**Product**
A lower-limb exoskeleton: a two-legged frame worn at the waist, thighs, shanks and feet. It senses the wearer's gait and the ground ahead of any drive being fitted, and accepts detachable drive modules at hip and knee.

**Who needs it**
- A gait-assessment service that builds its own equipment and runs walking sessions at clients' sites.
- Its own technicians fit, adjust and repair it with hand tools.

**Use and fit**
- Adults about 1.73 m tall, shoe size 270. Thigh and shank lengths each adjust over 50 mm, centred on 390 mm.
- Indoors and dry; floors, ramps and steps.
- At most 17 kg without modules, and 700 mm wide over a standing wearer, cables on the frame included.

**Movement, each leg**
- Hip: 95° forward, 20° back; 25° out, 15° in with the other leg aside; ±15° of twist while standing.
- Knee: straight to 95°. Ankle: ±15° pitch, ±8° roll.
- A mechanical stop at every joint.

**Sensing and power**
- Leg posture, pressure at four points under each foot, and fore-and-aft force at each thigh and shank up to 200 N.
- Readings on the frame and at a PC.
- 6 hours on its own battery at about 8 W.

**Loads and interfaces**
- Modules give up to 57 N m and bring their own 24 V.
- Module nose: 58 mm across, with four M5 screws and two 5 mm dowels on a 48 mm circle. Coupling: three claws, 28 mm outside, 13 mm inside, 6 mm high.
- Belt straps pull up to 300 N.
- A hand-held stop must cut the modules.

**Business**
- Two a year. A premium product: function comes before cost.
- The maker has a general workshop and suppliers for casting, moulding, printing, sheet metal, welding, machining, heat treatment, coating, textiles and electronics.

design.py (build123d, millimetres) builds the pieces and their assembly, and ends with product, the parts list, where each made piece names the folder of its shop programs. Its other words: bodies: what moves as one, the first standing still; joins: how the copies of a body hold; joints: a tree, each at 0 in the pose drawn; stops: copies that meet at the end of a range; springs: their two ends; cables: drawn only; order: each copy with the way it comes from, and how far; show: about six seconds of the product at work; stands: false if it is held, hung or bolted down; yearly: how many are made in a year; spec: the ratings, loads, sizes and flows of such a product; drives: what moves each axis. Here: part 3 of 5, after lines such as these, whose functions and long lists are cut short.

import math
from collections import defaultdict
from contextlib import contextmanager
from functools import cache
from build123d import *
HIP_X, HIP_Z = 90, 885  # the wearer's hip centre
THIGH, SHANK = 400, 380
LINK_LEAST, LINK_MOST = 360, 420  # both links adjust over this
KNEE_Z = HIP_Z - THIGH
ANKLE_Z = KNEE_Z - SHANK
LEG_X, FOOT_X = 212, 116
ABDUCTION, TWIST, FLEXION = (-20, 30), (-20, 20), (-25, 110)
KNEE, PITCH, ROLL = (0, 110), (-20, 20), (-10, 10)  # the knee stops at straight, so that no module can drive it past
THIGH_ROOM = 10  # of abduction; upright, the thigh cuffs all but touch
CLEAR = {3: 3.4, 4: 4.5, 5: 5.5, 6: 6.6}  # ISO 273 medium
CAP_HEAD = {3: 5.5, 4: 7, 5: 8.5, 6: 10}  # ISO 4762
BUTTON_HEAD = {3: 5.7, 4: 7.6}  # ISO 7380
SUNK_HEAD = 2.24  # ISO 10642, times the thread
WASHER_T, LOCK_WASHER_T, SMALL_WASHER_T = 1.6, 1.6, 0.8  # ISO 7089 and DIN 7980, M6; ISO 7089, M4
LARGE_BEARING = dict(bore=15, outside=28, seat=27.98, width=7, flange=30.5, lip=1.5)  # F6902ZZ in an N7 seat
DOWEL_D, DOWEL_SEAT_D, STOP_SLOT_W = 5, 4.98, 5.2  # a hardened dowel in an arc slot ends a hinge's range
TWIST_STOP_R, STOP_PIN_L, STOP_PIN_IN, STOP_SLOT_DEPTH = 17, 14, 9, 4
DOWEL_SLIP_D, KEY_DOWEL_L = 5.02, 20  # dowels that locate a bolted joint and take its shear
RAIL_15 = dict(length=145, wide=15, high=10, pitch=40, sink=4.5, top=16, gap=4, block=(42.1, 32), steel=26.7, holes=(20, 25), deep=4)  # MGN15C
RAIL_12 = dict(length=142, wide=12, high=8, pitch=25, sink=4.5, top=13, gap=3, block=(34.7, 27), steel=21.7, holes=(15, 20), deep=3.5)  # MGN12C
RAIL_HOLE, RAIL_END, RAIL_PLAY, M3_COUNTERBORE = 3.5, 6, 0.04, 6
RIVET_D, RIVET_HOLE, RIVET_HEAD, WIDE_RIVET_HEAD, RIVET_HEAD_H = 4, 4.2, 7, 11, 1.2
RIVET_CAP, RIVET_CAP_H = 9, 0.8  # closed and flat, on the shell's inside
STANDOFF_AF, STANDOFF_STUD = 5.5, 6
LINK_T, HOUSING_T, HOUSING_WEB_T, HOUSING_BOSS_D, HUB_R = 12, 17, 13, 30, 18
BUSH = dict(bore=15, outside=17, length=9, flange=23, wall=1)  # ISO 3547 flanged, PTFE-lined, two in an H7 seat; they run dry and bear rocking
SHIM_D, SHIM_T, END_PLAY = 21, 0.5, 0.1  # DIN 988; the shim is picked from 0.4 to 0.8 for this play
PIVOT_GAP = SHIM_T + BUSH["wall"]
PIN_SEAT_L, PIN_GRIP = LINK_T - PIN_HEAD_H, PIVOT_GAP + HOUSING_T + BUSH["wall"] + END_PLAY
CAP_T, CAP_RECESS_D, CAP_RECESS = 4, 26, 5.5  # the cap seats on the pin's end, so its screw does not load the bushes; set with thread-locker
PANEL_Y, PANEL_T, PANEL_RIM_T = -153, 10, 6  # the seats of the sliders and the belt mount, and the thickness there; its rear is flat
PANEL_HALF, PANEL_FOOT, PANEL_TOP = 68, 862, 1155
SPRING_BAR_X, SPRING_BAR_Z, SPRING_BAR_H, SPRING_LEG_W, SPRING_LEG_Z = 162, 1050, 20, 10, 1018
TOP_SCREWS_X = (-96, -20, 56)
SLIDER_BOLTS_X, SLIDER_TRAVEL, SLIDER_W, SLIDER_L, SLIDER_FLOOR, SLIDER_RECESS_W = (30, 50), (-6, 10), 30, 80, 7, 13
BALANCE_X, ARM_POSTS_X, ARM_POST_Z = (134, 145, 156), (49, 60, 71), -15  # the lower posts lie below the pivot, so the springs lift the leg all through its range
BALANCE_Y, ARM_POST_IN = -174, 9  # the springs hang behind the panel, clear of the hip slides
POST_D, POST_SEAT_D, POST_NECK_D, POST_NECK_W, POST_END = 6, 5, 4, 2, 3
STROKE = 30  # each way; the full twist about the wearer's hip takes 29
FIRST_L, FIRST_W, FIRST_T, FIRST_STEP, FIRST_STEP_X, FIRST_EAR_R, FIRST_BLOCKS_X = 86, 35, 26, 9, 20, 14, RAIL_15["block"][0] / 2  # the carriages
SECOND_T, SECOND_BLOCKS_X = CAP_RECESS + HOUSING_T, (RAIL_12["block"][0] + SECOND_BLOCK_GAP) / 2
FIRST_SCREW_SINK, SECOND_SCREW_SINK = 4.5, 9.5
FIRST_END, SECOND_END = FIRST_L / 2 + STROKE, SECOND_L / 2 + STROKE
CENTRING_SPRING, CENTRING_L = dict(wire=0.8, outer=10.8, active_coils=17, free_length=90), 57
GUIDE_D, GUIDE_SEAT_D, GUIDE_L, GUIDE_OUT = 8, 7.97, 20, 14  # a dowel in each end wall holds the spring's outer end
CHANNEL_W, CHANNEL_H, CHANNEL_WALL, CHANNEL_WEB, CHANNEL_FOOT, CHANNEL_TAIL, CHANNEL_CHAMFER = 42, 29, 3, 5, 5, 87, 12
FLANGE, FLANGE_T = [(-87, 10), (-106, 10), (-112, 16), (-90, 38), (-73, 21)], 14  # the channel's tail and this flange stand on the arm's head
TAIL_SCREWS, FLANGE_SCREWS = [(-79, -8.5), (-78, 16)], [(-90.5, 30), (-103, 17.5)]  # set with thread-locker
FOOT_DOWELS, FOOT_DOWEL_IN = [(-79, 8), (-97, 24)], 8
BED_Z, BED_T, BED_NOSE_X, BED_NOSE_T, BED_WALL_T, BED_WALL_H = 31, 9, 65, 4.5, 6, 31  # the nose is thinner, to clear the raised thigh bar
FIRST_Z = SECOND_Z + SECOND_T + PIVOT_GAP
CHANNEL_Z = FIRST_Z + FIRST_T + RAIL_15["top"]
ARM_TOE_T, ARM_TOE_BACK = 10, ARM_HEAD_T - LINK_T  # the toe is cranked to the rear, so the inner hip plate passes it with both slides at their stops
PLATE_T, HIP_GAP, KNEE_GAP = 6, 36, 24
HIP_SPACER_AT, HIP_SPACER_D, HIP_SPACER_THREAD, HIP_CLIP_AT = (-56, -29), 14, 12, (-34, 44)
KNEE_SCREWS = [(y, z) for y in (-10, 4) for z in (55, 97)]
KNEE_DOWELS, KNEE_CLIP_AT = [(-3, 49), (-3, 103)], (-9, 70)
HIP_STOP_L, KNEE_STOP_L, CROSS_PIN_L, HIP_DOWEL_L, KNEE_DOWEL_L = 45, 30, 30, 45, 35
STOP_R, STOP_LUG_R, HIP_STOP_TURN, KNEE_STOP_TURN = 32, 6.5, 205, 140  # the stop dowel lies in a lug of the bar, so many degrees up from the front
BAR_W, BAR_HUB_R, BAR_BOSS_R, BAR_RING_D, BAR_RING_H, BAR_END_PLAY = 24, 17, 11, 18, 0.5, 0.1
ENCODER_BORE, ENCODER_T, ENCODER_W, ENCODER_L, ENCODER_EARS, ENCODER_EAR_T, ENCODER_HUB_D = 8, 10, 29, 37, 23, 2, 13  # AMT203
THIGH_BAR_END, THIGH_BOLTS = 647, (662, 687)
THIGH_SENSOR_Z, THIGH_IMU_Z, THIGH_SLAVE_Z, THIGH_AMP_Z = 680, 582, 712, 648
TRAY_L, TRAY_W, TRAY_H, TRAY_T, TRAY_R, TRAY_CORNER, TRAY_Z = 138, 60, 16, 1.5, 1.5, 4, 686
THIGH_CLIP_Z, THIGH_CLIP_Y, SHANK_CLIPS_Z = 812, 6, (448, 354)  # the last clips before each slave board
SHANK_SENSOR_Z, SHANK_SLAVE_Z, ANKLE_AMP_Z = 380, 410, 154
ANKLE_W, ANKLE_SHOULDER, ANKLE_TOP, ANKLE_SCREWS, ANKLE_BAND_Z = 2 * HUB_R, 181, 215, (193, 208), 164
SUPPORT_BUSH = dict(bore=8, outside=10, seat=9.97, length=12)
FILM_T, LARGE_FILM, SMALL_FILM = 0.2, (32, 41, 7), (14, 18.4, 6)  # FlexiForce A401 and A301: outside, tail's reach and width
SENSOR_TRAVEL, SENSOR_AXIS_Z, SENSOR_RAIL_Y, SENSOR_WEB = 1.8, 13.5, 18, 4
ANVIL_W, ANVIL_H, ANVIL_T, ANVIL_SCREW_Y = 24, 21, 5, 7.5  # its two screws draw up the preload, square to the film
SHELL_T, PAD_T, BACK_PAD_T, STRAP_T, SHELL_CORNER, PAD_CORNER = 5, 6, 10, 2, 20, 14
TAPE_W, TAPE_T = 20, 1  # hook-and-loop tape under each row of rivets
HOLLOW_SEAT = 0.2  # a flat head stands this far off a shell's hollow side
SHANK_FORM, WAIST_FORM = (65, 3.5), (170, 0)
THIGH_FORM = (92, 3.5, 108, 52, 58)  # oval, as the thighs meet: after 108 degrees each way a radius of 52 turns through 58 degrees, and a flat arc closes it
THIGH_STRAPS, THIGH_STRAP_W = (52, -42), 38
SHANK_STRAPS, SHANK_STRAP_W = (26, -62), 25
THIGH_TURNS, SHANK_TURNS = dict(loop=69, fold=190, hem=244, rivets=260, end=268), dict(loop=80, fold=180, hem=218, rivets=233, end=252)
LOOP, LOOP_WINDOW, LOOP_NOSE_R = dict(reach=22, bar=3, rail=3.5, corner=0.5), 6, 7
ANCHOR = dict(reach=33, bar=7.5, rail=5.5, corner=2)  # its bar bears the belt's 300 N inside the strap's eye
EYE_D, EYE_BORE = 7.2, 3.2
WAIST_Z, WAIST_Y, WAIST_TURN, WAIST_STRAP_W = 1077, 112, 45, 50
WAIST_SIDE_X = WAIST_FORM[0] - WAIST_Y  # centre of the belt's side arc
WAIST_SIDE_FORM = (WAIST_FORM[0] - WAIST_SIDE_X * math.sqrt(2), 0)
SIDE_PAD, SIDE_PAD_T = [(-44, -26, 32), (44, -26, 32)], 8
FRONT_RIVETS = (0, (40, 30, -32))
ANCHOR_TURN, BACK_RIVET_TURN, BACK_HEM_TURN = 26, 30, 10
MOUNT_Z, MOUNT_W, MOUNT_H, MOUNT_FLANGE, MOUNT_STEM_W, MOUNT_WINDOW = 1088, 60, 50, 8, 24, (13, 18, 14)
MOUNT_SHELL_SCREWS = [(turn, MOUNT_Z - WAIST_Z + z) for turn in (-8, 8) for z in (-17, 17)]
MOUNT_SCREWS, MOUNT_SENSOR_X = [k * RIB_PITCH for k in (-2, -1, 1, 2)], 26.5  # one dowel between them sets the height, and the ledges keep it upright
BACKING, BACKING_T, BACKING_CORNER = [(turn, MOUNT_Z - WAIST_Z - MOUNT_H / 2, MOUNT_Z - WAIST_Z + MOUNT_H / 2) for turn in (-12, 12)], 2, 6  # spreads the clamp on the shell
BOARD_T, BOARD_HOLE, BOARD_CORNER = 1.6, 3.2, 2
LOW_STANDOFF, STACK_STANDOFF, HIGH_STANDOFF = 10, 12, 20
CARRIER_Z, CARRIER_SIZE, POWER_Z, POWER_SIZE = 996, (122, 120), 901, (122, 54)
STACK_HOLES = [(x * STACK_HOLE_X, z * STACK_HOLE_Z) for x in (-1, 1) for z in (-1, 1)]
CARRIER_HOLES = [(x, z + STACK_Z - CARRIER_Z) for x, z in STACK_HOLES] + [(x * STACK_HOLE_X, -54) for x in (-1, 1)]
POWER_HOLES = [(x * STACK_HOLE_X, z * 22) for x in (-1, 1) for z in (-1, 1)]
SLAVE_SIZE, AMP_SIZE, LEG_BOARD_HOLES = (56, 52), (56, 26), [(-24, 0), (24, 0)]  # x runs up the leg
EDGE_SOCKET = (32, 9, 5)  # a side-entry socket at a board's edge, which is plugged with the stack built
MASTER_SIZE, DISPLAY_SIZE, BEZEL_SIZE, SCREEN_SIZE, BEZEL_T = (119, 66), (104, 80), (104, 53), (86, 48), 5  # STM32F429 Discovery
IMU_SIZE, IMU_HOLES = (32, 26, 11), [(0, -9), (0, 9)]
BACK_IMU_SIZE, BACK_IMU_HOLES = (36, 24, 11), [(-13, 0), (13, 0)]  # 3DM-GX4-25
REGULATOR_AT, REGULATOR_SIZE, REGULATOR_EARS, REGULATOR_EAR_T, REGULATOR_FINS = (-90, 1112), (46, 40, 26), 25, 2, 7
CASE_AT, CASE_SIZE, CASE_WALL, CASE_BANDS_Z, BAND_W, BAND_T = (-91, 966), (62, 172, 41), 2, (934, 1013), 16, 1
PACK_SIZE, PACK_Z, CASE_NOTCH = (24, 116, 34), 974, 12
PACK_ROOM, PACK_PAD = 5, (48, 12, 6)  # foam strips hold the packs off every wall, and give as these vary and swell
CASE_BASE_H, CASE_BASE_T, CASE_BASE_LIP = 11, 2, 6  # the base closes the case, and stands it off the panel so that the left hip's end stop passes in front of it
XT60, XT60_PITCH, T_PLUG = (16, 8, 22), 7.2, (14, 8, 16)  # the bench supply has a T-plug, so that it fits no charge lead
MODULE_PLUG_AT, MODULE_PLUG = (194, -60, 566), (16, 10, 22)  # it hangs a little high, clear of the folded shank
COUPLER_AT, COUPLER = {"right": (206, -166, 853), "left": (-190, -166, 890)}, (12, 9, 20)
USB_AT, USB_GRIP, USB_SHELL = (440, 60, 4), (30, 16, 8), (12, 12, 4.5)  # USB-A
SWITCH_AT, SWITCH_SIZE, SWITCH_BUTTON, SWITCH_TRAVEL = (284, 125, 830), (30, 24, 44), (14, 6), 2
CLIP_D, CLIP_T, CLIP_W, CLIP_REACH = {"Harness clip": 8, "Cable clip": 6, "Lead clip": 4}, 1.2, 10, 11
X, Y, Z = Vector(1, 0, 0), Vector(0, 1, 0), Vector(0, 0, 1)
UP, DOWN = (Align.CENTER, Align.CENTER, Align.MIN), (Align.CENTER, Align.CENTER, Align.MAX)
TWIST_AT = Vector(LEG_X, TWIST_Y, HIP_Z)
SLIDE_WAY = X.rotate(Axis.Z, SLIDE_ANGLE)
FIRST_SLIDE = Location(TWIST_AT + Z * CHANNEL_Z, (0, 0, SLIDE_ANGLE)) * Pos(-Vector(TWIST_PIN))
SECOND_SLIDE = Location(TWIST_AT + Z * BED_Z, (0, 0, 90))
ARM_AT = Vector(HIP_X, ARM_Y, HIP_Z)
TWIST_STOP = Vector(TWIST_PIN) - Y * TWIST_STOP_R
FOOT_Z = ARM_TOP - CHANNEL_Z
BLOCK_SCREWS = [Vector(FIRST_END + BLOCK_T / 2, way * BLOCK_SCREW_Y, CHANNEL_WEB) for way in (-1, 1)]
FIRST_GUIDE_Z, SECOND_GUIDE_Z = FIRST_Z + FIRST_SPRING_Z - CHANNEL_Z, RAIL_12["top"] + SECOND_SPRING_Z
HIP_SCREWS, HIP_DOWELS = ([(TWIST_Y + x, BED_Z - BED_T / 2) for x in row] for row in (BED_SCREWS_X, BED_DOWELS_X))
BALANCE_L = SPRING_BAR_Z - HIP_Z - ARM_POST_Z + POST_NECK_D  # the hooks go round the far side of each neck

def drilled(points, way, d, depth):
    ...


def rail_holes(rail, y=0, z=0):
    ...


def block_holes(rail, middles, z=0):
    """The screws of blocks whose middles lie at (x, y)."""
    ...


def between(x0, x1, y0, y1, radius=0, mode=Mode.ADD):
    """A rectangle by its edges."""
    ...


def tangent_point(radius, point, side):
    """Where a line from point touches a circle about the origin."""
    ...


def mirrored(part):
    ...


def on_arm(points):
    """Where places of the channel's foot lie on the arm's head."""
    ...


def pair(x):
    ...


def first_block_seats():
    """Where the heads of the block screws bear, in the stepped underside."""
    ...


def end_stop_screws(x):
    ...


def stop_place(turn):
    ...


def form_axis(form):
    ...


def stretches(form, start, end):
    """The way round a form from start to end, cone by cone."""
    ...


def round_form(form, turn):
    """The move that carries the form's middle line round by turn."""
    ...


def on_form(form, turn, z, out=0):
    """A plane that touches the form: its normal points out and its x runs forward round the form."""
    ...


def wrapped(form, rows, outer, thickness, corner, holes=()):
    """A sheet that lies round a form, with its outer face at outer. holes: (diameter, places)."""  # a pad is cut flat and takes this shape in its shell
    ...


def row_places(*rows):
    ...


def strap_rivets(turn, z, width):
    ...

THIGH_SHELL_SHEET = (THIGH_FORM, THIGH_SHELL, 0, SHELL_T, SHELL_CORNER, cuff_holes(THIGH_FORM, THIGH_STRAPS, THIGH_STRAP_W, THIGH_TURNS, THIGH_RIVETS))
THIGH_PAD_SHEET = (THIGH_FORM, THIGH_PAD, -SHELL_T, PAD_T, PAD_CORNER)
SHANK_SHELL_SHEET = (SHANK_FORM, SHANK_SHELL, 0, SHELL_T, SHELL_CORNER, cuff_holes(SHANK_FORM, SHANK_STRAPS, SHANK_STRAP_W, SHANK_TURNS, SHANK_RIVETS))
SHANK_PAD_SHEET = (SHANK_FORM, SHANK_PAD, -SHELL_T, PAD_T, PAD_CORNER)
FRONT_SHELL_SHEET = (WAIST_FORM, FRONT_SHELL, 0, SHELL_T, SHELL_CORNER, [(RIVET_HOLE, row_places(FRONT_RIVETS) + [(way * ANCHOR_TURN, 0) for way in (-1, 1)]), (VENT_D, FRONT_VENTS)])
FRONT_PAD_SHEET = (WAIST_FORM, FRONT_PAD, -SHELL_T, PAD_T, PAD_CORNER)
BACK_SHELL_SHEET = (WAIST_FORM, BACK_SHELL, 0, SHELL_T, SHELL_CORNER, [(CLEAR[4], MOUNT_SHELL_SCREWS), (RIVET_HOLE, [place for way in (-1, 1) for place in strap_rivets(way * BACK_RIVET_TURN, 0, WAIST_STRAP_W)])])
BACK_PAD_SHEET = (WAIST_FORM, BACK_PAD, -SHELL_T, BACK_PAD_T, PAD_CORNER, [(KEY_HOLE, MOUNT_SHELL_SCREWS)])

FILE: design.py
BACKING_SHEET = (WAIST_FORM, BACKING, -SHELL_T, BACKING_T, BACKING_CORNER, [(CLEAR[4], MOUNT_SHELL_SCREWS)])
SIDE_PAD_SHEET = (WAIST_SIDE_FORM, SIDE_PAD, 0, SIDE_PAD_T, PAD_CORNER)


def make_right_thigh_shell():
    return wrapped(*THIGH_SHELL_SHEET)


def make_left_thigh_shell():
    return mirrored(make_right_thigh_shell())


def make_right_thigh_pad():
    return wrapped(*THIGH_PAD_SHEET)


def make_left_thigh_pad():
    return mirrored(make_right_thigh_pad())


def make_right_shank_shell():
    return wrapped(*SHANK_SHELL_SHEET)


def make_left_shank_shell():
    return mirrored(make_right_shank_shell())


def make_right_shank_pad():
    return wrapped(*SHANK_PAD_SHEET)


def make_left_shank_pad():
    return mirrored(make_right_shank_pad())


def make_waist_front_shell():
    return wrapped(*FRONT_SHELL_SHEET)


def make_waist_front_pad():
    return wrapped(*FRONT_PAD_SHEET)


def make_waist_back_shell():
    return wrapped(*BACK_SHELL_SHEET)

def make_waist_back_pad():
    return wrapped(*BACK_PAD_SHEET)


def make_waist_side_pad():
    return wrapped(*SIDE_PAD_SHEET)


def make_backing_plate():
    return wrapped(*BACKING_SHEET)


def make_hook_tape(form, row):
    """Lies inside a shell, here along its middle line."""
    (_, heights), half = row, math.degrees(TAPE_W / 2 / form[0])
    with BuildPart() as tape:
        with BuildSketch(Plane(round_form(form, -half) * Plane.XZ.location)):
            between(-SHELL_T - TAPE_T, -SHELL_T, min(heights) - TAPE_W / 2, max(heights) + TAPE_W / 2)
        revolve(axis=form_axis(form), revolution_arc=2 * half)
        drilled([(0, 0, z) for z in heights], -X, RIVET_HOLE, 2 * SHELL_T)
    return tape.part


def strap_loop(width, reach, bar, rail, corner):
    """A flat loop: its rivet is at the origin and its bar at x = reach."""
    half, window = width / 2 + corner, reach - bar / 2
    root = window - LOOP_WINDOW - rail
    with BuildPart() as loop:
        with BuildSketch():
            Circle(LOOP_NOSE_R)
            touch = tangent_point(LOOP_NOSE_R, (root, half), 1)
            Polygon((touch[0], -touch[1]), (root, -half), (root, half), touch, align=None)
            between(root, reach + bar / 2, -half - rail, half + rail, 2)
            between(window - LOOP_WINDOW, window, -half, half, corner, Mode.SUBTRACT)
            Circle(RIVET_HOLE / 2, mode=Mode.SUBTRACT)
        extrude(amount=STRAP_T)
    return loop.part


def make_waist_anchor():
    return strap_loop(WAIST_STRAP_W, **ANCHOR)


def make_thigh_loop():
    return strap_loop(THIGH_STRAP_W, **LOOP)


def make_shank_loop():
    return strap_loop(SHANK_STRAP_W, **LOOP)


def webbing(form, z, width, start, end, layers=(0, 1), place=Pos(), mode=Mode.ADD):
    """One run of a strap round a form."""
    low, high = (layer * STRAP_T for layer in layers)
    section = Face(Wire.make_polygon([(low, 0, z - width / 2), (high, 0, z - width / 2), (high, 0, z + width / 2), (low, 0, z + width / 2)]))
    for first, _, _, axis, degrees in stretches(form, start, end):
        add(place * Solid.revolve(round_form(form, first) * section, degrees, axis), mode=mode)


def strap_eye(seat, loop, width):
    """Where a strap turns round the bar of its loop."""
    section, straight = Plane(seat * Location((loop["reach"], 0, STRAP_T / 2), (90, 0, 0))), loop["bar"] - STRAP_T
    for d, length, mode in ((EYE_D, width, Mode.ADD), (EYE_BORE, 2 * width, Mode.SUBTRACT)):
        with BuildSketch(section) as eye:
            SlotCenterToCenter(straight, d)
        extrude(eye.sketch, amount=length / 2, both=True, mode=mode)


def cuff_strap(form, z, width, turns):
    """Doubled and riveted behind, drawn through the loop in front and folded back on its hooks."""
    start = turns["loop"] + math.degrees(math.atan(LOOP["reach"] / (form[0] + z * math.tan(math.radians(form[1])))))
    with BuildPart() as strap:
        webbing(form, z, width - 1, start, turns["end"], (0, 2))
        webbing(form, z, 2 * width, turns["fold"], turns["hem"], (1, 3), mode=Mode.SUBTRACT)
        strap_eye(on_form(form, turns["loop"], z).location, LOOP, width)
        with Locations(*[on_form(form, *place) for place in strap_rivets(turns["rivets"], z, width)]):
            Cylinder(RIVET_HOLE / 2, 5 * STRAP_T, mode=Mode.SUBTRACT)
    return strap.part


def make_right_upper_thigh_strap():
    return cuff_strap(THIGH_FORM, THIGH_STRAPS[0], THIGH_STRAP_W, THIGH_TURNS)


def make_right_lower_thigh_strap():
    return cuff_strap(THIGH_FORM, THIGH_STRAPS[1], THIGH_STRAP_W, THIGH_TURNS)


def make_right_upper_shank_strap():
    return cuff_strap(SHANK_FORM, SHANK_STRAPS[0], SHANK_STRAP_W, SHANK_TURNS)


def make_right_lower_shank_strap():
    return cuff_strap(SHANK_FORM, SHANK_STRAPS[1], SHANK_STRAP_W, SHANK_TURNS)


def make_left_upper_thigh_strap():
    return mirrored(make_right_upper_thigh_strap())


def make_left_lower_thigh_strap():
    return mirrored(make_right_lower_thigh_strap())


def make_left_upper_shank_strap():
    return mirrored(make_right_upper_shank_strap())


def make_left_lower_shank_strap():
    return mirrored(make_right_lower_shank_strap())


BELT_FRONT, BELT_BACK, BELT_SIDE = Location((0, WAIST_Y, 0), (0, 0, 90)), Location((0, -WAIST_Y, 0), (0, 0, -90)), Pos(WAIST_SIDE_X + WAIST_SIDE_FORM[0], 0, 0)
ANCHOR_AT = BELT_FRONT * on_form(WAIST_FORM, -ANCHOR_TURN, 0).location * Rot(0, 0, 180)


def make_waist_strap():
    start, width = -ANCHOR_TURN - math.degrees(math.atan(ANCHOR["reach"] / WAIST_FORM[0])), WAIST_STRAP_W - 1
    with BuildPart() as strap:
        webbing(WAIST_FORM, 0, width, BACK_RIVET_TURN - BACK_HEM_TURN, BACK_RIVET_TURN + BACK_HEM_TURN, (0, 2), BELT_BACK)
        webbing(WAIST_FORM, 0, width, BACK_RIVET_TURN + BACK_HEM_TURN, WAIST_TURN, place=BELT_BACK)
        webbing(WAIST_SIDE_FORM, 0, width, -WAIST_TURN, -WAIST_TURN / 2, place=BELT_SIDE)
        webbing(WAIST_SIDE_FORM, 0, width, -WAIST_TURN / 2, WAIST_TURN, (0, 2), BELT_SIDE)
        webbing(WAIST_FORM, 0, width, -WAIST_TURN, start, (0, 2), BELT_FRONT)
        strap_eye(ANCHOR_AT, ANCHOR, WAIST_STRAP_W)
        with Locations(*[BELT_BACK * on_form(WAIST_FORM, *place).location for place in strap_rivets(BACK_RIVET_TURN, 0, WAIST_STRAP_W)]):
            Cylinder(RIVET_HOLE / 2, 5 * STRAP_T, mode=Mode.SUBTRACT)
    return strap.part


# ================================================================ circuit boards
def bare_board(size, holes):
    with BuildPart() as board:
        with BuildSketch():
            RectangleRounded(*size, BOARD_CORNER)
            with Locations(*holes):
                Circle(BOARD_HOLE / 2, mode=Mode.SUBTRACT)
        extrude(amount=BOARD_T)
    return board.part


def make_carrier_board():
    return bare_board(CARRIER_SIZE, CARRIER_HOLES)


def make_power_board():
    return bare_board(POWER_SIZE, POWER_HOLES)


def make_slave_board():
    return bare_board(SLAVE_SIZE, LEG_BOARD_HOLES)


def make_amplifier_board():
    return bare_board(AMP_SIZE, LEG_BOARD_HOLES)


# ================================================================ bought parts
def bearing_ring(size, outer):
    """A flanged ball bearing: z = 0 is the flange's seat, and the body lies below it."""
    race = size["bore"] / 2 + 0.32 * (size["outside"] - size["bore"]) / 2
    with BuildPart() as ring:
        with Locations((0, 0, size["lip"])):
            if outer:
                Cylinder(size["outside"] / 2, size["width"], align=DOWN)
                Cylinder(size["flange"] / 2, size["lip"], align=DOWN)
                Cylinder(race + 0.05, size["width"], align=DOWN, mode=Mode.SUBTRACT)
                Cylinder(size["outside"] / 2 - 1.3, 0.3, align=DOWN, mode=Mode.SUBTRACT)  # the shield lies below the rings' faces
            else:
                Cylinder(race, size["width"], align=DOWN)
                Cylinder(size["bore"] / 2, size["width"], align=DOWN, mode=Mode.SUBTRACT)
    return ring.part


def make_shaft_bearing_outer():
    return bearing_ring(LARGE_BEARING, True)


def make_shaft_bearing_inner():
    return bearing_ring(LARGE_BEARING, False)


def sleeve(bore, outside, length, edge=0):
    with BuildPart() as tube:
        Cylinder(outside / 2, length, align=UP)
        if edge:
            chamfer(tube.edges().filter_by(GeomType.CIRCLE), edge)
        if bore:
            Cylinder(bore / 2, length, align=UP, mode=Mode.SUBTRACT)
    return tube.part


def make_pivot_bush():
    """As pressed in: z = 0 is the flange's seat, and the body lies below it."""
    with BuildPart() as bush:
        Cylinder(BUSH["outside"] / 2 + 0.01, BUSH["length"] - BUSH["wall"], align=DOWN)
        chamfer(bush.edges().group_by(Axis.Z)[0], 0.3)
        Cylinder(BUSH["flange"] / 2, BUSH["wall"], align=UP)
        Cylinder(BUSH["bore"] / 2 + 0.01, 2 * BUSH["length"], mode=Mode.SUBTRACT)
    return bush.part


def rail_section(rail, play=0):
    """With a ball track in each side."""
    half, high = rail["wide"] / 2 + play, rail["high"]
    waist = half - 0.085 * rail["wide"]
    side = [(half, -play), (half, 0.45 * high), (waist, 0.58 * high), (waist, 0.68 * high), (half, 0.8 * high), (half, high + play)]
    Polygon(*side, *[(-y, z) for y, z in side[::-1]], align=None)


def make_rail(rail):
    with BuildPart() as bar:
        with BuildSketch(Plane.YZ):
            rail_section(rail)
        extrude(amount=rail["length"] / 2, both=True)
        drilled(rail_holes(rail), Z, RAIL_HOLE, rail["high"])
        drilled(rail_holes(rail, z=rail["high"]), -Z, M3_COUNTERBORE, rail["sink"])
    return bar.part


def make_rail_block(rail):
    """z = 0 is its rail's seat."""
    (length, wide), high = rail["block"], rail["top"] - rail["gap"]
    with BuildPart() as block:
        with Locations((0, 0, rail["gap"])):
            Box(rail["steel"], wide, high, align=UP)
            Box(length, wide - 1, high - 0.5, align=UP)  # the end caps
        with BuildSketch(Plane.YZ):
            rail_section(rail, RAIL_PLAY)
        extrude(amount=length, both=True, mode=Mode.SUBTRACT)
        drilled(block_holes(rail, [(0, 0)], rail["top"]), -Z, 3, rail["deep"])
    return block.part


def make_support_bush():
    return sleeve(SUPPORT_BUSH["bore"] + 0.02, SUPPORT_BUSH["outside"], SUPPORT_BUSH["length"], 0.3)


def make_dowel(d, length):
    return sleeve(0, d, length, 0.5)


def make_pivot_shim():
    return sleeve(BUSH["bore"] + 0.1, SHIM_D, SHIM_T)


def make_washer():
    return sleeve(6.4, 12, WASHER_T)


def make_small_washer():
    return sleeve(4.3, 9, SMALL_WASHER_T)


def make_lock_washer():
    with BuildPart() as washer:
        add(sleeve(6.1, 9.9, LOCK_WASHER_T))
        with Locations(Location((4, 0, LOCK_WASHER_T / 2), (30, 0, 0))):
            Box(4, 0.3, 4 * LOCK_WASHER_T, mode=Mode.SUBTRACT)
    return washer.part


def dome(d, height, crown):
    """A round head with a narrow rim, cut off at height below its crown."""
    radius = (d**2 / 4 + (crown - 0.3) ** 2) / (2 * (crown - 0.3))
    with BuildPart(mode=Mode.PRIVATE) as head:
        Cylinder(d / 2, height, align=UP)
        with Locations((0, 0, crown - radius)):
            Sphere(radius, mode=Mode.INTERSECT)
    add(head.part)


def make_screw(kind, m, length):
    """Cap (ISO 4762), Button (ISO 7380) or Countersunk (ISO 10642); the shank points to -z."""
    key, height = {"Cap": (m - 1 if m > 3 else 2.5, m), "Button": (m / 2 + 0.5, 0.55 * m), "Countersunk": (m / 2 + 0.5, 0)}[kind]
    with BuildPart() as screw:
        Cylinder(m / 2, length, align=DOWN)
        chamfer(screw.edges().group_by(Axis.Z)[0], 0.12 * m)
        if kind == "Cap":
            Cylinder(CAP_HEAD[m] / 2, height, align=UP)
            chamfer(screw.edges().group_by(Axis.Z)[-1], 0.1 * m)
        elif kind == "Button":
            dome(BUTTON_HEAD[m], height, 1.2 * height)
        else:
            Cone(m / 2, SUNK_HEAD * m / 2, (SUNK_HEAD - 1) * m / 2, align=DOWN)
        with BuildSketch(Plane.XY.offset(height)):
            RegularPolygon(key / 2, 6, major_radius=False)
        extrude(amount=-(0.55 if kind == "Cap" else 0.35) * m, mode=Mode.SUBTRACT)
    return screw.part


def make_rivet(grip, head=RIVET_HEAD):
    """A two-part cap rivet as set. Its head seats on z = 0; grip is what it holds besides the shell."""
    with BuildPart() as rivet:
        dome(head, RIVET_HEAD_H, RIVET_HEAD_H + 0.05)
        Cylinder(RIVET_D / 2, grip + SHELL_T + HOLLOW_SEAT, align=DOWN)
        with Locations((0, 0, -grip - SHELL_T - HOLLOW_SEAT)):
            Cylinder(RIVET_CAP / 2, RIVET_CAP_H, align=DOWN)
        fillet(rivet.edges().group_by(Axis.Z)[0], 0.6)
    return rivet.part


def make_standoff(length):
    with BuildPart() as standoff:
        with BuildSketch():
            RegularPolygon(STANDOFF_AF / 2, 6, major_radius=False)
        extrude(amount=length)
        Cylinder(1.5, STANDOFF_STUD, align=DOWN)
        drilled([(0, 0, length)], -Z, 3, STANDOFF_STUD)
    return standoff.part


def film(size):
    outside, reach, tail = size
    with BuildPart() as sensor:
        with BuildSketch():
            Circle(outside / 2)
            between(0, reach, -tail / 2, tail / 2)
        extrude(amount=FILM_T)
    return sensor.part


def make_insole_film():
    return film(LARGE_FILM)


def make_cuff_film():
    """Its tail is bent over the top of the anvil."""
    outside, reach, tail = SMALL_FILM
    bend = ANVIL_H - SENSOR_AXIS_Z + FILM_T
    with BuildPart() as sensor:
        add(film((outside, bend, tail)))
        with Locations((bend, 0, 0)):
            Box(FILM_T, tail, reach - bend, align=(Align.MAX, Align.CENTER, Align.MAX))
    return sensor.part


def make_encoder_case():
    """Its base lies on z = 0; its socket looks along +y."""
    with BuildPart() as case:
        with BuildSketch():
            Circle(ENCODER_W / 2)
            between(-ENCODER_W / 2, ENCODER_W / 2, 0, ENCODER_L - ENCODER_W / 2)
        extrude(amount=ENCODER_T)
        with BuildSketch():
            SlotCenterToCenter(2 * ENCODER_EARS, 8)
        extrude(amount=ENCODER_EAR_T)
        drilled([(way * ENCODER_EARS, 0, 0) for way in (-1, 1)], Z, CLEAR[3], ENCODER_EAR_T)
        drilled([(0, 0, 0)], Z, ENCODER_HUB_D + 0.2, ENCODER_T)
    return case.part


def make_encoder_hub():
    return sleeve(ENCODER_BORE - 0.06, ENCODER_HUB_D, ENCODER_T - 1)


def sensor_box(size, holes):
    with BuildPart() as box:
        with BuildSketch():
            RectangleRounded(*size[:2], 2.5)
        extrude(amount=size[2])
        chamfer(box.edges().group_by(Axis.Z)[-1], 0.8)
        drilled([(*p, 0) for p in holes], Z, BOARD_HOLE, size[2])
    return box.part


def make_attitude_sensor():
    return sensor_box(IMU_SIZE, IMU_HOLES)


def make_back_attitude_sensor():
    return sensor_box(BACK_IMU_SIZE, BACK_IMU_HOLES)


def edge_socket(y, z):
    """A side-entry socket with its mouth at a board's edge; y and z: the middle of the mouth."""
    wide, deep, high = EDGE_SOCKET
    inward = (Align.CENTER, Align.MAX if y > 0 else Align.MIN, Align.CENTER)
    with Locations((0, y, z)):
        Box(wide, deep, high, align=inward)
        Box(wide - 2, deep / 2, high - 2, align=inward, mode=Mode.SUBTRACT)


def make_controller():
    with BuildPart() as module:
        add(bare_board(MASTER_SIZE, STACK_HOLES))
        with Locations((0, 0, BOARD_T)):
            Box(20, 20, 1.6, align=UP)  # the processor
            with Locations((MASTER_SIZE[0] / 2 - 4.5, 0)):
                Box(9, 8, 4, align=UP)  # USB mini-B
        for way in (-1, 1):
            edge_socket(way * MASTER_SIZE[1] / 2, BOARD_T + EDGE_SOCKET[2] / 2)
    return module.part


def make_display_board():
    with BuildPart() as board:
        add(bare_board(DISPLAY_SIZE, STACK_HOLES))
        edge_socket(DISPLAY_SIZE[1] / 2, -EDGE_SOCKET[2] / 2)
    return board.part


def make_display_bezel():
    with BuildPart() as bezel:
        Box(*BEZEL_SIZE, BEZEL_T, align=UP)
        with Locations((0, 0, BEZEL_T)):
            Box(*SCREEN_SIZE, 1, align=DOWN, mode=Mode.SUBTRACT)
    return bezel.part


def make_display_screen():
    with BuildPart() as screen:
        Box(*SCREEN_SIZE, 1, align=DOWN)
    return screen.part


def make_regulator():
    wide, high, deep = REGULATOR_SIZE
    with BuildPart() as regulator:
        Box(wide, high, deep, align=UP)
        with Locations((0, 0, deep)):
            with GridLocations(wide / REGULATOR_FINS, 1, REGULATOR_FINS - 1, 1):
                Box(4, high, 8, align=DOWN, mode=Mode.SUBTRACT)
        with BuildSketch():
            SlotCenterToCenter(2 * REGULATOR_EARS, 10, rotation=90)
        extrude(amount=REGULATOR_EAR_T)
        drilled([(0, way * REGULATOR_EARS, 0) for way in (-1, 1)], Z, CLEAR[3], REGULATOR_EAR_T)
    return regulator.part


def make_battery_pack():
    with BuildPart() as pack:
        with BuildSketch(Plane.XZ):
            between(-PACK_SIZE[0] / 2, PACK_SIZE[0] / 2, 0, PACK_SIZE[2], 3)
        extrude(amount=PACK_SIZE[1] / 2, both=True)
    return pack.part


def make_pack_pad():
    """Its sticky side lies on z = 0."""
    with BuildPart() as pad:
        Box(*PACK_PAD, align=UP)
    return pad.part


def band(wide, deep, width):
    """A hook-and-loop band, closed round a section of wide by deep."""
    with BuildPart() as loop:
        with BuildSketch():
            RectangleRounded(wide + 2 * BAND_T, deep + 2 * BAND_T, BAND_T)
            Rectangle(wide, deep, mode=Mode.SUBTRACT)
        extrude(amount=width / 2, both=True)
    return loop.part


def make_battery_band():
    return band(CASE_SIZE[0], CASE_SIZE[2] + CASE_BASE_T, BAND_W)


def make_ankle_band():
    return band(HOUSING_WEB_T, ANKLE_W, BAND_W)


def make_charge_plug():
    with BuildPart() as plug:
        with BuildSketch() as section:
            Rectangle(*XT60[:2])
            chamfer(section.vertices().group_by(Axis.X)[-1], 2.5)
        extrude(amount=-XT60[2])
        drilled([(way * XT60_PITCH / 2, 0, -XT60[2]) for way in (-1, 1)], Z, 4, 8)
    return plug.part


def make_supply_plug():
    with BuildPart() as plug:
        with BuildSketch():
            RectangleRounded(*T_PLUG[:2], 1.5)
        extrude(amount=-T_PLUG[2])
        with Locations((-XT60_PITCH / 2, 0, -T_PLUG[2]), Location((XT60_PITCH / 2, 0, -T_PLUG[2]), (0, 0, 90))):
            Box(4.5, 1.5, 8, align=UP, mode=Mode.SUBTRACT)
    return plug.part


def latched_plug(size):
    """A crimp housing that hangs from its lead, at z = 0."""
    wide, deep, high = size
    with BuildPart() as plug:
        with BuildSketch():
            RectangleRounded(wide, deep, 1.5)
        extrude(amount=-high)
        with Locations((0, deep / 2, -high / 2)):
            Box(wide / 3, 4, 0.6 * high)
    return plug.part


def make_module_plug():
    return latched_plug(MODULE_PLUG)


def make_coupler():
    return latched_plug(COUPLER)


def make_usb_plug():
    with BuildPart() as plug:
        Box(*USB_GRIP, align=(Align.MIN, Align.CENTER, Align.CENTER))
        fillet(plug.edges().filter_by(Axis.X), 2)
        with Locations((USB_GRIP[0] + USB_SHELL[0] / 2, 0, 0)):
            Box(*USB_SHELL)
    return plug.part


def make_switch_case():
    with BuildPart() as case:
        Box(*SWITCH_SIZE, align=DOWN)
        fillet(case.edges(), 4)
        drilled([(0, 0, 0)], -Z, SWITCH_BUTTON[0] + 0.2, SWITCH_BUTTON[1] + SWITCH_TRAVEL)
    return case.part


def make_switch_button():
    with BuildPart() as button:
        Cylinder(SWITCH_BUTTON[0] / 2, 2 * SWITCH_BUTTON[1])
        fillet(button.edges().group_by(Axis.Z)[-1], 2)
    return button.part


def p_clip(d):
    """Closed: its screw is at the origin and the cable runs along y."""
    radius = d / 2 + CLIP_T
    with BuildPart() as clip:
        with BuildSketch(Plane.XZ):
            between(-CLIP_REACH, CLIP_W / 2, 0, 2 * CLIP_T)
            with Locations((-CLIP_REACH, radius)):
                Circle(radius)
                Circle(d / 2, mode=Mode.SUBTRACT)
        extrude(amount=CLIP_W / 2, both=True)
        drilled([(0, 0, 0)], Z, CLEAR[4], 2 * CLIP_T)
    return clip.part


def make_harness_clip():
    return p_clip(CLIP_D["Harness clip"])


def make_cable_clip():
    return p_clip(CLIP_D["Cable clip"])


def make_lead_clip():
    return p_clip(CLIP_D["Lead clip"])


# ================================================================ where each copy lies, what it moves with, and when it goes in
PLACES, BODIES = defaultdict(list), defaultdict(list, frame=[])
JOINS, JOINTS, STOPS, SPRINGS, CABLES, ORDER, STEPS, SCREWS, DOWELS = [], [], [], [], [], [], [[]], {}, {}
SCREW_STANDARD = {"Cap": "ISO4762", "Button": "ISO7380", "Countersunk": "ISO10642"}


def at(origin, z_dir=Z, x_dir=None):
    return Plane(origin=Vector(origin), x_dir=x_dir, z_dir=z_dir).location


def spot(frame, *point):
    return (frame * Pos(*point)).position


def numbers(vector):
    return [round(v, 4) + 0 for v in Vector(vector)]


def join(how, first, *others):
    JOINS.extend([first, other, how] for other in others)


class Side:
    """Fits what is laid out for the right leg to either leg."""

    def __init__(self, name, sign):
        self.name, self.sign = name, sign

    def flip(self, vector):
        x, y, z = Vector(vector)
        return Vector(self.sign * x, y, z)

    def place(self, frame, even):
        """even: the piece's axis along which it is symmetric."""
        plane = Plane(frame)
        return at(self.flip(plane.origin), self.flip(plane.z_dir) * (self.sign if even == "z" else 1), self.flip(plane.x_dir) * (self.sign if even == "x" else 1))

    def own(self, name):
        return name if name in ("frame", "stop button") else f"{self.name} {name}"

    def handed(self, name):
        return f"{self.name.capitalize()} {name}"

    def paired(self, name):
        return name if self.sign > 0 else self.handed(name.lower())

    def copy(self, body, name, frame, even="y"):
        PLACES[name].append(self.place(frame, even))
        BODIES[self.own(body)].append(f"{name}-{len(PLACES[name])}")
        return BODIES[self.own(body)][-1]

    def step(self, copies, way=None, travel=40, path=(), **more):
        moves = {"from": numbers(self.flip(way)), "travel": travel} if way else {"path": [numbers(self.flip(move)) for move in path]} if path else {}
        STEPS[-1].append({"put": copies, **moves, **more})

    def put(self, body, name, frame, way=None, travel=40, even="y", **more):
        copy = self.copy(body, name, frame, even)
        self.step([copy], way, travel, **more)
        return copy

    def several(self, body, name, frames, way, travel=40, then=None):
        """then: a second move, where there is no straight way out."""
        copies = [self.copy(body, name, frame) for frame in frames]
        self.step(copies, None if then else way, travel, [way * travel, then] if then else ())
        return copies

    @contextmanager
    def aside(self, name, way=None, travel=40, path=()):
        """What is fitted inside is built on the bench, and then brought in as one."""
        STEPS.append([])
        yield
        ORDER.append({"group": self.own(name), "steps": STEPS.pop()})
        self.step(["@" + self.own(name)], way, travel, path)

    def screws(self, body, kind, m, length, seats, way, room=10, then=None):
        name = f"{kind} screw M{m}x{length}"
        SCREWS[name] = (kind, m, length)
        return self.several(body, name, [at(seat, way) for seat in seats], way, length + room, then)

    def rivets(self, body, name, frames, *pieces):
        for frame in frames:
            join("stake", self.put(body, name, frame, Plane(frame).z_dir, 15), *pieces)

    def bearing(self, housing, body, turning, frame):
        rings = [self.copy(body, "Shaft bearing outer", frame), self.copy(turning, "Shaft bearing inner", frame)]
        self.step(rings, Plane(frame).z_dir, 20)
        join("press", rings[0], housing)

    def dowels(self, body, link, points, way, length, inside, d=DOWEL_D):
        """Pressed into link, to lie so far inside the face on which points lie; way points out of that face."""
        name = f"Dowel {d}x{length}"
        DOWELS[name] = (d, length)
        pins = self.several(body, name, [at(Vector(p) - way * inside, way) for p in points], way, inside + 10)
        for pin in pins:
            join("press", pin, link)
        return pins

    def pivot_pin(self, body, link, face):
        """face: on the link that carries the pin, looking at the housing."""
        join("press", self.put(body, "Pivot pin", face, -Plane(face).z_dir, 50), link)

    def pivot_shim(self, body, face):
        self.put(body, "Pivot shim", face, Plane(face).z_dir, 25)

    def pivot_bushes(self, body, housing, face):
        for seat in (face * Location((0, 0, PIVOT_GAP), (180, 0, 0)), face * Pos(0, 0, PIVOT_GAP + HOUSING_T)):
            join("press", self.put(body, "Pivot bush", seat, Plane(seat).z_dir, 25), housing)

    def pivot_cap(self, body, face):
        self.put(body, "Pivot cap", face * Pos(0, 0, PIN_GRIP), Plane(face).z_dir, 20)

    def pivot_screw(self, body, face):
        self.screws(body, "Countersunk", 5, 12, [spot(face, 0, 0, PIN_GRIP + CAP_T)], Plane(face).z_dir, 25)

    def rail(self, body, rail, frame, screw):
        way = Plane(frame).z_dir
        self.put(body, f"Rail {rail['wide']}", frame, way, 40)
        self.screws(body, "Cap", 3, screw, [spot(frame, p) for p in rail_holes(rail, z=rail["high"] - rail["sink"])], way)

    def rail_blocks(self, body, rail, frame, middles):
        for middle in middles:
            self.put(body, f"Rail block {rail['wide']}", frame * Pos(*middle), -Plane(frame).z_dir, 20)

    def spring(self, name, frame, length, foot, head, way=None, travel=90):
        copy = self.put(foot, name, frame, way or Plane(frame).z_dir, travel)
        SPRINGS.append({"copy": copy, "from": [self.own(foot), numbers(self.flip(frame.position))], "to": [self.own(head), numbers(self.flip(spot(frame, 0, 0, length)))]})
        return copy

    def legs_apart(self, angle):
        """The other leg steps aside, so that this one can move in."""
        return {(LEFT if self is RIGHT else RIGHT).own("abduction"): angle}

    def joint(self, name, kind, on, moves, point, axis, span, stops=(), **more):
        way = self.flip(axis) * (self.sign if kind == "hinge" else 1)
        JOINTS.append({"name": self.own(name), "type": kind, "on": self.own(on), "moves": self.own(moves), "at": numbers(self.flip(point)), "axis": numbers(way), "range": list(span), **more})
        STOPS.extend({"joint": self.own(name), "at": end, "between": list(pair)} for end, pair in zip(span, stops))


RIGHT, LEFT = Side("right", 1), Side("left", -1)
PANEL = at((0, PANEL_Y, 0), -Y, X)
PANEL_REAR, WAIST = PANEL * Pos(0, 0, PANEL_T), Pos(0, 0, WAIST_Z)
HIP_AT, KNEE_AT, ANKLE_AT = (Vector(LEG_X, 0, z) for z in (HIP_Z, KNEE_Z, ANKLE_Z))
BOARDS, CLIPS = {}, {}  # where each board, sensor and clip lies, for the cables


def riveted(form, frame, places, lift=0):
    return [frame * on_form(form, *place, lift).location for place in places]


def fit_tape(side, body, name, shell, form, frame, row):
    place = frame * round_form(form, row[0])
    tape = side.put(body, name, place, -Plane(place).x_dir, 15)
    side.rivets(body, "Pad rivet", riveted(form, frame, row_places(row)), shell, tape)
    return tape


def fit_belt():
    fit, front, back = RIGHT, WAIST * BELT_FRONT, WAIST * BELT_BACK
    panel = fit.put("frame", "Back panel", PANEL)
    fit.screws("frame", "Cap", 3, 6, [spot(PANEL_REAR, x, PANEL_TOP, -PANEL_RIM_T / 2) for x in TOP_SCREWS_X], Z)
    for side in (RIGHT, LEFT):
        for post in side.several("frame", "Spring post", [PANEL_REAR * Pos(x, SPRING_BAR_Z) for x in BALANCE_X], -Y, 20):
            join("press", post, panel)
    with fit.aside("belt mount", Y, 60):
        mount = fit.put("frame", "Belt mount", back)
        fit.dowels("frame", mount, [(0, PANEL_Y, MOUNT_Z)], -Y, KEY_DOWEL_L, KEY_DOWEL_L - PANEL_T)
        BOARDS["back attitude"] = sensor = back * at((MOUNT_SENSOR_X, -MOUNT_STEM_W / 2, MOUNT_Z - WAIST_Z), -Y, Z)
        fit.put("frame", "Back attitude sensor", sensor, -X)
        fit.screws("frame", "Button", 3, 16, [spot(sensor, *p, BACK_IMU_SIZE[2]) for p in BACK_IMU_HOLES], -X)
    seats = [spot(PANEL_REAR, 0, MOUNT_Z + z, 0) for z in MOUNT_SCREWS]
    fit.several("frame", "Small washer", [at(seat, -Y) for seat in seats], -Y, 15)
    fit.screws("frame", "Cap", 4, 20, [seat - Y * SMALL_WASHER_T for seat in seats], -Y)
    with fit.aside("belt", Y, 300):
        back_shell = fit.put("frame", "Waist back shell", back)
        with fit.aside("belt front", Y, 60):
            front_shell = fit.put("frame", "Waist front shell", front)
            anchors = [side.put("frame", "Waist anchor", WAIST * ANCHOR_AT, Plane(ANCHOR_AT).z_dir, 20) for side in (RIGHT, LEFT)]
            for side, anchor in zip((RIGHT, LEFT), anchors):
                side.rivets("frame", "Loop rivet", [WAIST * ANCHOR_AT * Pos(0, 0, STRAP_T)], anchor, front_shell)
            tape = fit_tape(fit, "frame", "Waist tape", front_shell, WAIST_FORM, front, FRONT_RIVETS)
            join("glue", fit.put("frame", "Waist front pad", front, -Y, 60), tape)
        for side, anchor in zip((RIGHT, LEFT), anchors):
            strap = side.put("frame", "Waist strap", WAIST, even="z", in_place="threaded")
            join("tie", strap, anchor)
            side.rivets("frame", "Strap rivet", riveted(WAIST_FORM, back, strap_rivets(BACK_RIVET_TURN, 0, WAIST_STRAP_W), 2 * STRAP_T), strap, back_shell)
            join("glue", side.put("frame", "Waist side pad", WAIST * BELT_SIDE, -X, 40, "z"), strap)
    fit.put("frame", "Backing plate", back, Y, 30)
    for seat in riveted(WAIST_FORM, back, MOUNT_SHELL_SCREWS, -SHELL_T - BACKING_T):
        fit.screws("frame", "Button", 4, 16, [seat.position], -Plane(seat).z_dir)
    join("glue", fit.put("frame", "Waist back pad", back, Y, 60), back_shell)


def fit_link_bolts(side, body, seats, way, travel=15):
    washers = side.several(body, "Washer", [at(seat, way) for seat in seats], way, travel)
    side.several(body, "Lock washer", [at(seat + way * WASHER_T, way) for seat in seats], way, travel)
    return washers, side.screws(body, "Cap", 6, 20, [seat + way * (WASHER_T + LOCK_WASHER_T) for seat in seats], way, travel - 5)


def fit_abduction(side):
    face = at(ARM_AT, -Y)
    with side.aside("abduction pivot", Y, 60):
        arm = side.put("hip arm", side.handed("abduction arm"), Pos(ARM_AT), even="x")
        for post in side.several("hip arm", "Arm post", [at(ARM_AT + Vector(x, -ARM_TOE_BACK, ARM_POST_Z), -Y) for x in ARM_POSTS_X], -Y, 20):
            join("press", post, arm)
        side.dowels("hip arm", arm, [ARM_AT + p for p in on_arm(FOOT_DOWELS)], Z, STOP_PIN_L, FOOT_DOWEL_IN)
        side.pivot_pin("hip arm", arm, face)
        side.pivot_shim("hip arm", face)
        with side.aside("hip slider", -Y, 40):
            slider = side.put("hip slider", "Hip slider", Pos(HIP_X, PANEL_Y, HIP_Z), even="z")
            side.pivot_bushes("hip slider", slider, face)
        side.pivot_cap("hip arm", face)
        side.pivot_screw("hip arm", face)
    seats = [Vector(x, PANEL_Y + SLIDER_FLOOR, HIP_Z) for x in SLIDER_BOLTS_X]
    washers, bolts = fit_link_bolts(side, "frame", seats, Y, 30)
    for upper, lower in zip(BALANCE_X, ARM_POSTS_X):
        top = Vector(upper, BALANCE_Y, SPRING_BAR_Z)
        way = (Vector(HIP_X + lower, BALANCE_Y, HIP_Z + ARM_POST_Z) - top).normalized()
        side.spring("Balance spring", at(top - way * POST_NECK_D / 2, way, Y), BALANCE_L, "frame", "hip arm", -Y, 40)
    # the width is set with the two bolts slack and the balance springs unhooked
    side.joint("hip width", "slide", "frame", "hip slider", seats[0], X, SLIDER_TRAVEL, [(bolt, slider) for bolt in bolts[::-1]], holds_by=[washers[0], slider], lifted=True)
    side.joint("abduction", "hinge", "hip slider", "hip arm", (HIP_X, 0, HIP_Z), -Y, ABDUCTION, [(arm, slider)] * 2, holds_by="load", lifted=True, after=side.legs_apart(ABDUCTION[1]))

def fit_guide(side, body, wall, seat):
    """seat: on the wall's inner face, looking at the carriage."""
    name = f"Dowel {GUIDE_D}x{GUIDE_L}"
    DOWELS[name] = (GUIDE_D, GUIDE_L)
    join("press", side.put(body, name, seat * Pos(0, 0, GUIDE_OUT - GUIDE_L), -Plane(seat).z_dir, 40), wall)


def fit_shaft(side, name, body, bar, centre):
    shaft = side.put(body, name, at(centre, X, Y), X, 70)
    side.dowels(body, bar, [centre + Y * BAR_HUB_R], Y, CROSS_PIN_L, BAR_HUB_R + CROSS_PIN_L / 2)
    return shaft


def fit_bar(side, name, body, centre, stop, stop_turn):
    with side.aside(name.lower(), X, 40):
        bar = side.put(body, name, Pos(centre), even="x")
        pin, = side.dowels(body, bar, [centre + X * stop / 2 + stop_place(stop_turn)], X, stop, stop)
    return bar, pin


def fit_plate(side, kind, body, turning, centre, gap, way):
    """way: 1 for the outer plate and -1 for the inner one."""
    face = centre + X * way * gap / 2
    with side.aside(f"{'outer' if way > 0 else 'inner'} {kind.lower()} plate", way * X, 40):
        plate = side.put(body, f"{kind} plate {'A' if way * side.sign > 0 else 'B'}", Pos(face), even="x")
        side.bearing(plate, body, turning, at(face, -way * X))
    return plate


def fit_clip(side, body, name, seat, way, reach=Y, kind="Lead clip"):
    """Each clip has a screw of its own."""
    frame = at(seat, way, reach)
    CLIPS[side.name, name] = spot(frame, -CLIP_REACH, 0, CLIP_D[kind] / 2 + CLIP_T)
    side.put(body, kind, frame, way, 20)
    side.screws(body, "Button", 4, 8, [seat + way * 2 * CLIP_T], way)


def fit_carriages(side):
    """The two carriages with their blocks, joined by the twist pivot."""
    twist, upper, lower = at(TWIST_AT + Z * FIRST_Z, -Z), FIRST_SLIDE * Pos(0, 0, FIRST_Z - CHANNEL_Z), SECOND_SLIDE * Pos(0, 0, RAIL_12["top"])
    first = side.put("first carriage", side.paired("First carriage"), upper, even="x")
    side.pivot_pin("first carriage", first, twist)
    stop, = side.dowels("first carriage", first, [spot(upper, TWIST_STOP)], -Z, STOP_PIN_L, STOP_PIN_IN)
    side.rail_blocks("first carriage", RAIL_15, FIRST_SLIDE * Rot(180, 0, 0), pair(FIRST_BLOCKS_X))
    for length, front in ((25, True), (16, False)):
        side.screws("first carriage", "Cap", 3, length, [spot(upper, p) for p in first_block_seats() if (p.X > FIRST_STEP_X) == front], -Z, 25)
    side.pivot_shim("first carriage", twist)
    with side.aside("second carriage", -Z, 40):
        second = side.put("second carriage", "Second carriage", lower)
        side.pivot_bushes("second carriage", second, twist)
        side.pivot_cap("first carriage", twist)
        side.rail_blocks("second carriage", RAIL_12, SECOND_SLIDE, pair(SECOND_BLOCKS_X))
        side.screws("second carriage", "Cap", 3, 16, [spot(lower, p) for p in block_holes(RAIL_12, pair(SECOND_BLOCKS_X), SECOND_T - SECOND_SCREW_SINK)], Z, 20)
    side.pivot_screw("first carriage", twist)
    side.joint("twist", "hinge", "first carriage", "second carriage", TWIST_AT, Z, TWIST, [(stop, second)] * 2, holds_by="load", lifted=True, after=side.legs_apart(THIGH_ROOM))
    return first, second


def fit_slides(side):
    upper = {end: FIRST_SLIDE * at((end * FIRST_END, 0, FIRST_GUIDE_Z), -end * X) for end in (-1, 1)}
    lower = {end: SECOND_SLIDE * at((end * SECOND_END, 0, SECOND_GUIDE_Z), -end * X) for end in (-1, 1)}
    bore_floor = Location((0, 0, CENTRING_L), (180, 0, 0))
    with side.aside("slide channel", Z, 12):
        channel = side.put("hip arm", side.paired("Slide channel"), FIRST_SLIDE, even="x")
        side.rail("hip arm", RAIL_15, FIRST_SLIDE * Rot(180, 0, 0), 10)
        fit_guide(side, "hip arm", channel, upper[-1])
    side.screws("hip arm", "Cap", 5, 50, [spot(FIRST_SLIDE, *p, CHANNEL_WEB) for p in TAIL_SCREWS], Z)
    side.screws("hip arm", "Cap", 5, 25, [spot(FIRST_SLIDE, *p, FOOT_Z + FLANGE_T) for p in FLANGE_SCREWS], Z, 35)
    side.spring("Centring spring", upper[-1], CENTRING_L, "hip arm", "first carriage", SLIDE_WAY, 160)
    with side.aside("carriages", SLIDE_WAY, 140):
        first, second = fit_carriages(side)
    side.spring("Centring spring", upper[1], CENTRING_L, "hip arm", "first carriage", SLIDE_WAY)
    with side.aside("end block", SLIDE_WAY, 50):
        block = side.put("hip arm", "End block", FIRST_SLIDE)
        fit_guide(side, "hip arm", block, upper[1])
    side.screws("hip arm", "Button", 4, 12, [spot(FIRST_SLIDE, p) for p in BLOCK_SCREWS], Z)
    side.spring("Centring spring", lower[1] * bore_floor, CENTRING_L, "second carriage", "hip fork", Y)
    with side.aside("hip bed", Y, 150):
        bed = side.put("hip fork", "Hip bed", SECOND_SLIDE)
        side.rail("hip fork", RAIL_12, SECOND_SLIDE, 10)
        fit_guide(side, "hip fork", bed, lower[1])
        side.dowels("hip fork", bed, [HIP_AT + Vector(HIP_GAP / 2, *p) for p in HIP_DOWELS], X, HIP_DOWEL_L, (HIP_GAP + HIP_DOWEL_L) / 2)
    side.spring("Centring spring", lower[-1] * bore_floor, CENTRING_L, "second carriage", "hip fork", -Y)
    with side.aside("end stop", -Y, 40):
        stop = side.put("hip fork", "End stop", SECOND_SLIDE)
        fit_guide(side, "hip fork", stop, lower[-1])
    side.screws("hip fork", "Button", 4, 16, [spot(SECOND_SLIDE, p) for p in end_stop_screws(-SECOND_END - BED_WALL_T)], -Y)
    side.joint("first slide", "slide", "hip arm", "first carriage", FIRST_SLIDE.position, SLIDE_WAY, (-STROKE, STROKE), [(first, channel), (first, block)], lifted=True, after=side.legs_apart(THIGH_ROOM))
    side.joint("second slide", "slide", "second carriage", "hip fork", SECOND_SLIDE.position, Y, (-STROKE, STROKE), [(second, bed), (second, stop)], lifted=True)


def fit_hip(side):
    for way in (-1, 1):
        if way > 0:
            side.put("hip fork", "Hip spacer", at(HIP_AT + Vector(0, *HIP_SPACER_AT), X), X, 50)
            bar, stop = fit_bar(side, "Thigh bar", "thigh bar", HIP_AT, HIP_STOP_L, HIP_STOP_TURN)
        plate = fit_plate(side, "Hip", "hip fork", "thigh bar", HIP_AT, HIP_GAP, way)
    fit_shaft(side, "Hip shaft", "thigh bar", bar, HIP_AT)
    for way, face in ((-1, "inner"), (1, "outer")):
        outside = HIP_AT + X * way * (HIP_GAP / 2 + PLATE_T)
        side.screws("hip fork", "Countersunk", 4, 16, [outside + Vector(0, *p) for p in HIP_SCREWS], way * X)
        side.screws("hip fork", "Cap", 5, 16, [outside + Vector(0, *HIP_SPACER_AT)], way * X)
        fit_clip(side, "hip fork", f"{face} hip clip", outside + Vector(0, *HIP_CLIP_AT), way * X, kind="Cable clip")
    for name, way, edge, kind in (("bus", 1, 1, "Cable clip"), ("supply", 1, -1, "Lead clip"), ("modules", -1, -1, "Cable clip")):
        fit_clip(side, "thigh bar", f"{name} clip", Vector(LEG_X + way * LINK_T / 2, edge * THIGH_CLIP_Y, THIGH_CLIP_Z), way * X, -edge * Y, kind)
    side.joint("flexion", "hinge", "hip fork", "thigh bar", HIP_AT, X, FLEXION, [(stop, plate)] * 2, holds_by="load", lifted=True)


def fit_board(side, body, name, frame, holes, height, screwed=True):
    """A board on standoffs that stand on frame; it gives the board's top face."""
    way = Plane(frame).z_dir
    side.several(body, f"Standoff {height}", [frame * Pos(*p) for p in holes], way, 30)
    top = frame * Pos(0, 0, height + BOARD_T)
    side.put(body, name, frame * Pos(0, 0, height), way, 30)
    if screwed:
        side.screws(body, "Button", 3, 6, [spot(top, *p) for p in holes], way)
    return top


def leg_face(x, z):
    return at((x, 0, z), X, Z)


def fit_attitude_sensor(side, body, name, frame, screw):
    BOARDS[side.name, name] = frame
    way = Plane(frame).z_dir
    side.put(body, name, frame, way, 30, "x")
    side.screws(body, "Button", 3, screw, [spot(frame, *p, IMU_SIZE[2]) for p in IMU_HOLES], way)


def fit_knee(side):
    with side.aside("thigh", -Z, 150):
        channel = side.put("thigh", "Thigh channel", Pos(LEG_X, 0, 0), even="x")
        side.dowels("thigh", channel, [KNEE_AT + Vector(KNEE_GAP / 2, *p) for p in KNEE_DOWELS], X, KNEE_DOWEL_L, (KNEE_GAP + KNEE_DOWEL_L) / 2)
        for way in (-1, 1):
            if way > 0:
                bar, stop = fit_bar(side, "Shank bar", "shank bar", KNEE_AT, KNEE_STOP_L, KNEE_STOP_TURN)
            plate = fit_plate(side, "Knee", "thigh", "shank bar", KNEE_AT, KNEE_GAP, way)
        shaft = fit_shaft(side, "Knee shaft", "shank bar", bar, KNEE_AT)
        for way, face in ((-1, "inner"), (1, "outer")):
            outside = KNEE_AT + X * way * (KNEE_GAP / 2 + PLATE_T)
            side.screws("thigh", "Button", 4, 16, [outside + Vector(0, *p) for p in KNEE_SCREWS], way * X)
            fit_clip(side, "thigh", f"{face} knee clip", outside + Vector(0, *KNEE_CLIP_AT), way * X)
        for level, z in zip(("upper", "lower"), SHANK_CLIPS_Z):
            fit_clip(side, "shank bar", f"{level} shank clip", Vector(LEG_X, BAR_W / 2, z), Y, -X, "Harness clip")
        BOARDS[side.name, "encoder"] = base = at(KNEE_AT - X * (KNEE_GAP / 2 + PLATE_T), -X, -Z)
        encoder = [side.copy("thigh", "Encoder case", base, "x"), side.copy("shank bar", "Encoder hub", base)]
        side.step(encoder, -X, 20)
        join("press", encoder[1], shaft)
        side.screws("thigh", "Button", 3, 8, [spot(base, way * ENCODER_EARS, 0, ENCODER_EAR_T) for way in (-1, 1)], -X)
        fit_attitude_sensor(side, "thigh", "Thigh attitude sensor", at((LEG_X, -BAR_W / 2 - PLATE_T, THIGH_IMU_Z), -Y, X), 16)
    washers, bolts = fit_link_bolts(side, "thigh bar", [Vector(LEG_X, -BAR_W / 2 - PLATE_T, z) for z in THIGH_BOLTS], -Y)
    outside = LEG_X + KNEE_GAP / 2
    side.put("thigh", "Board tray", leg_face(outside, TRAY_Z), X, 30)
    for name, z in (("Slave board", THIGH_SLAVE_Z), ("Amplifier board", THIGH_AMP_Z)):
        BOARDS[side.name, "thigh", name] = fit_board(side, "thigh", name, leg_face(outside + TRAY_T, z), LEG_BOARD_HOLES, LOW_STANDOFF)
    BOARDS[side.name, "shank", "Slave board"] = top = fit_board(side, "shank bar", "Slave board", leg_face(LEG_X + LINK_T / 2, SHANK_SLAVE_Z), LEG_BOARD_HOLES, LOW_STANDOFF, False)
    BOARDS[side.name, "shank", "Amplifier board"] = fit_board(side, "shank bar", "Amplifier board", top, LEG_BOARD_HOLES, HIGH_STANDOFF)
    side.joint("thigh length", "slide", "thigh bar", "thigh", (LEG_X, 0, THIGH_BOLTS[0]), -Z, (LINK_LEAST - THIGH, LINK_MOST - THIGH), [(bolt, channel) for bolt in bolts], holds_by=[washers[0], channel], lifted=True)
    side.joint("knee", "hinge", "thigh", "shank bar", KNEE_AT, -X, KNEE, [(stop, plate)] * 2, holds_by="load", lifted=True)
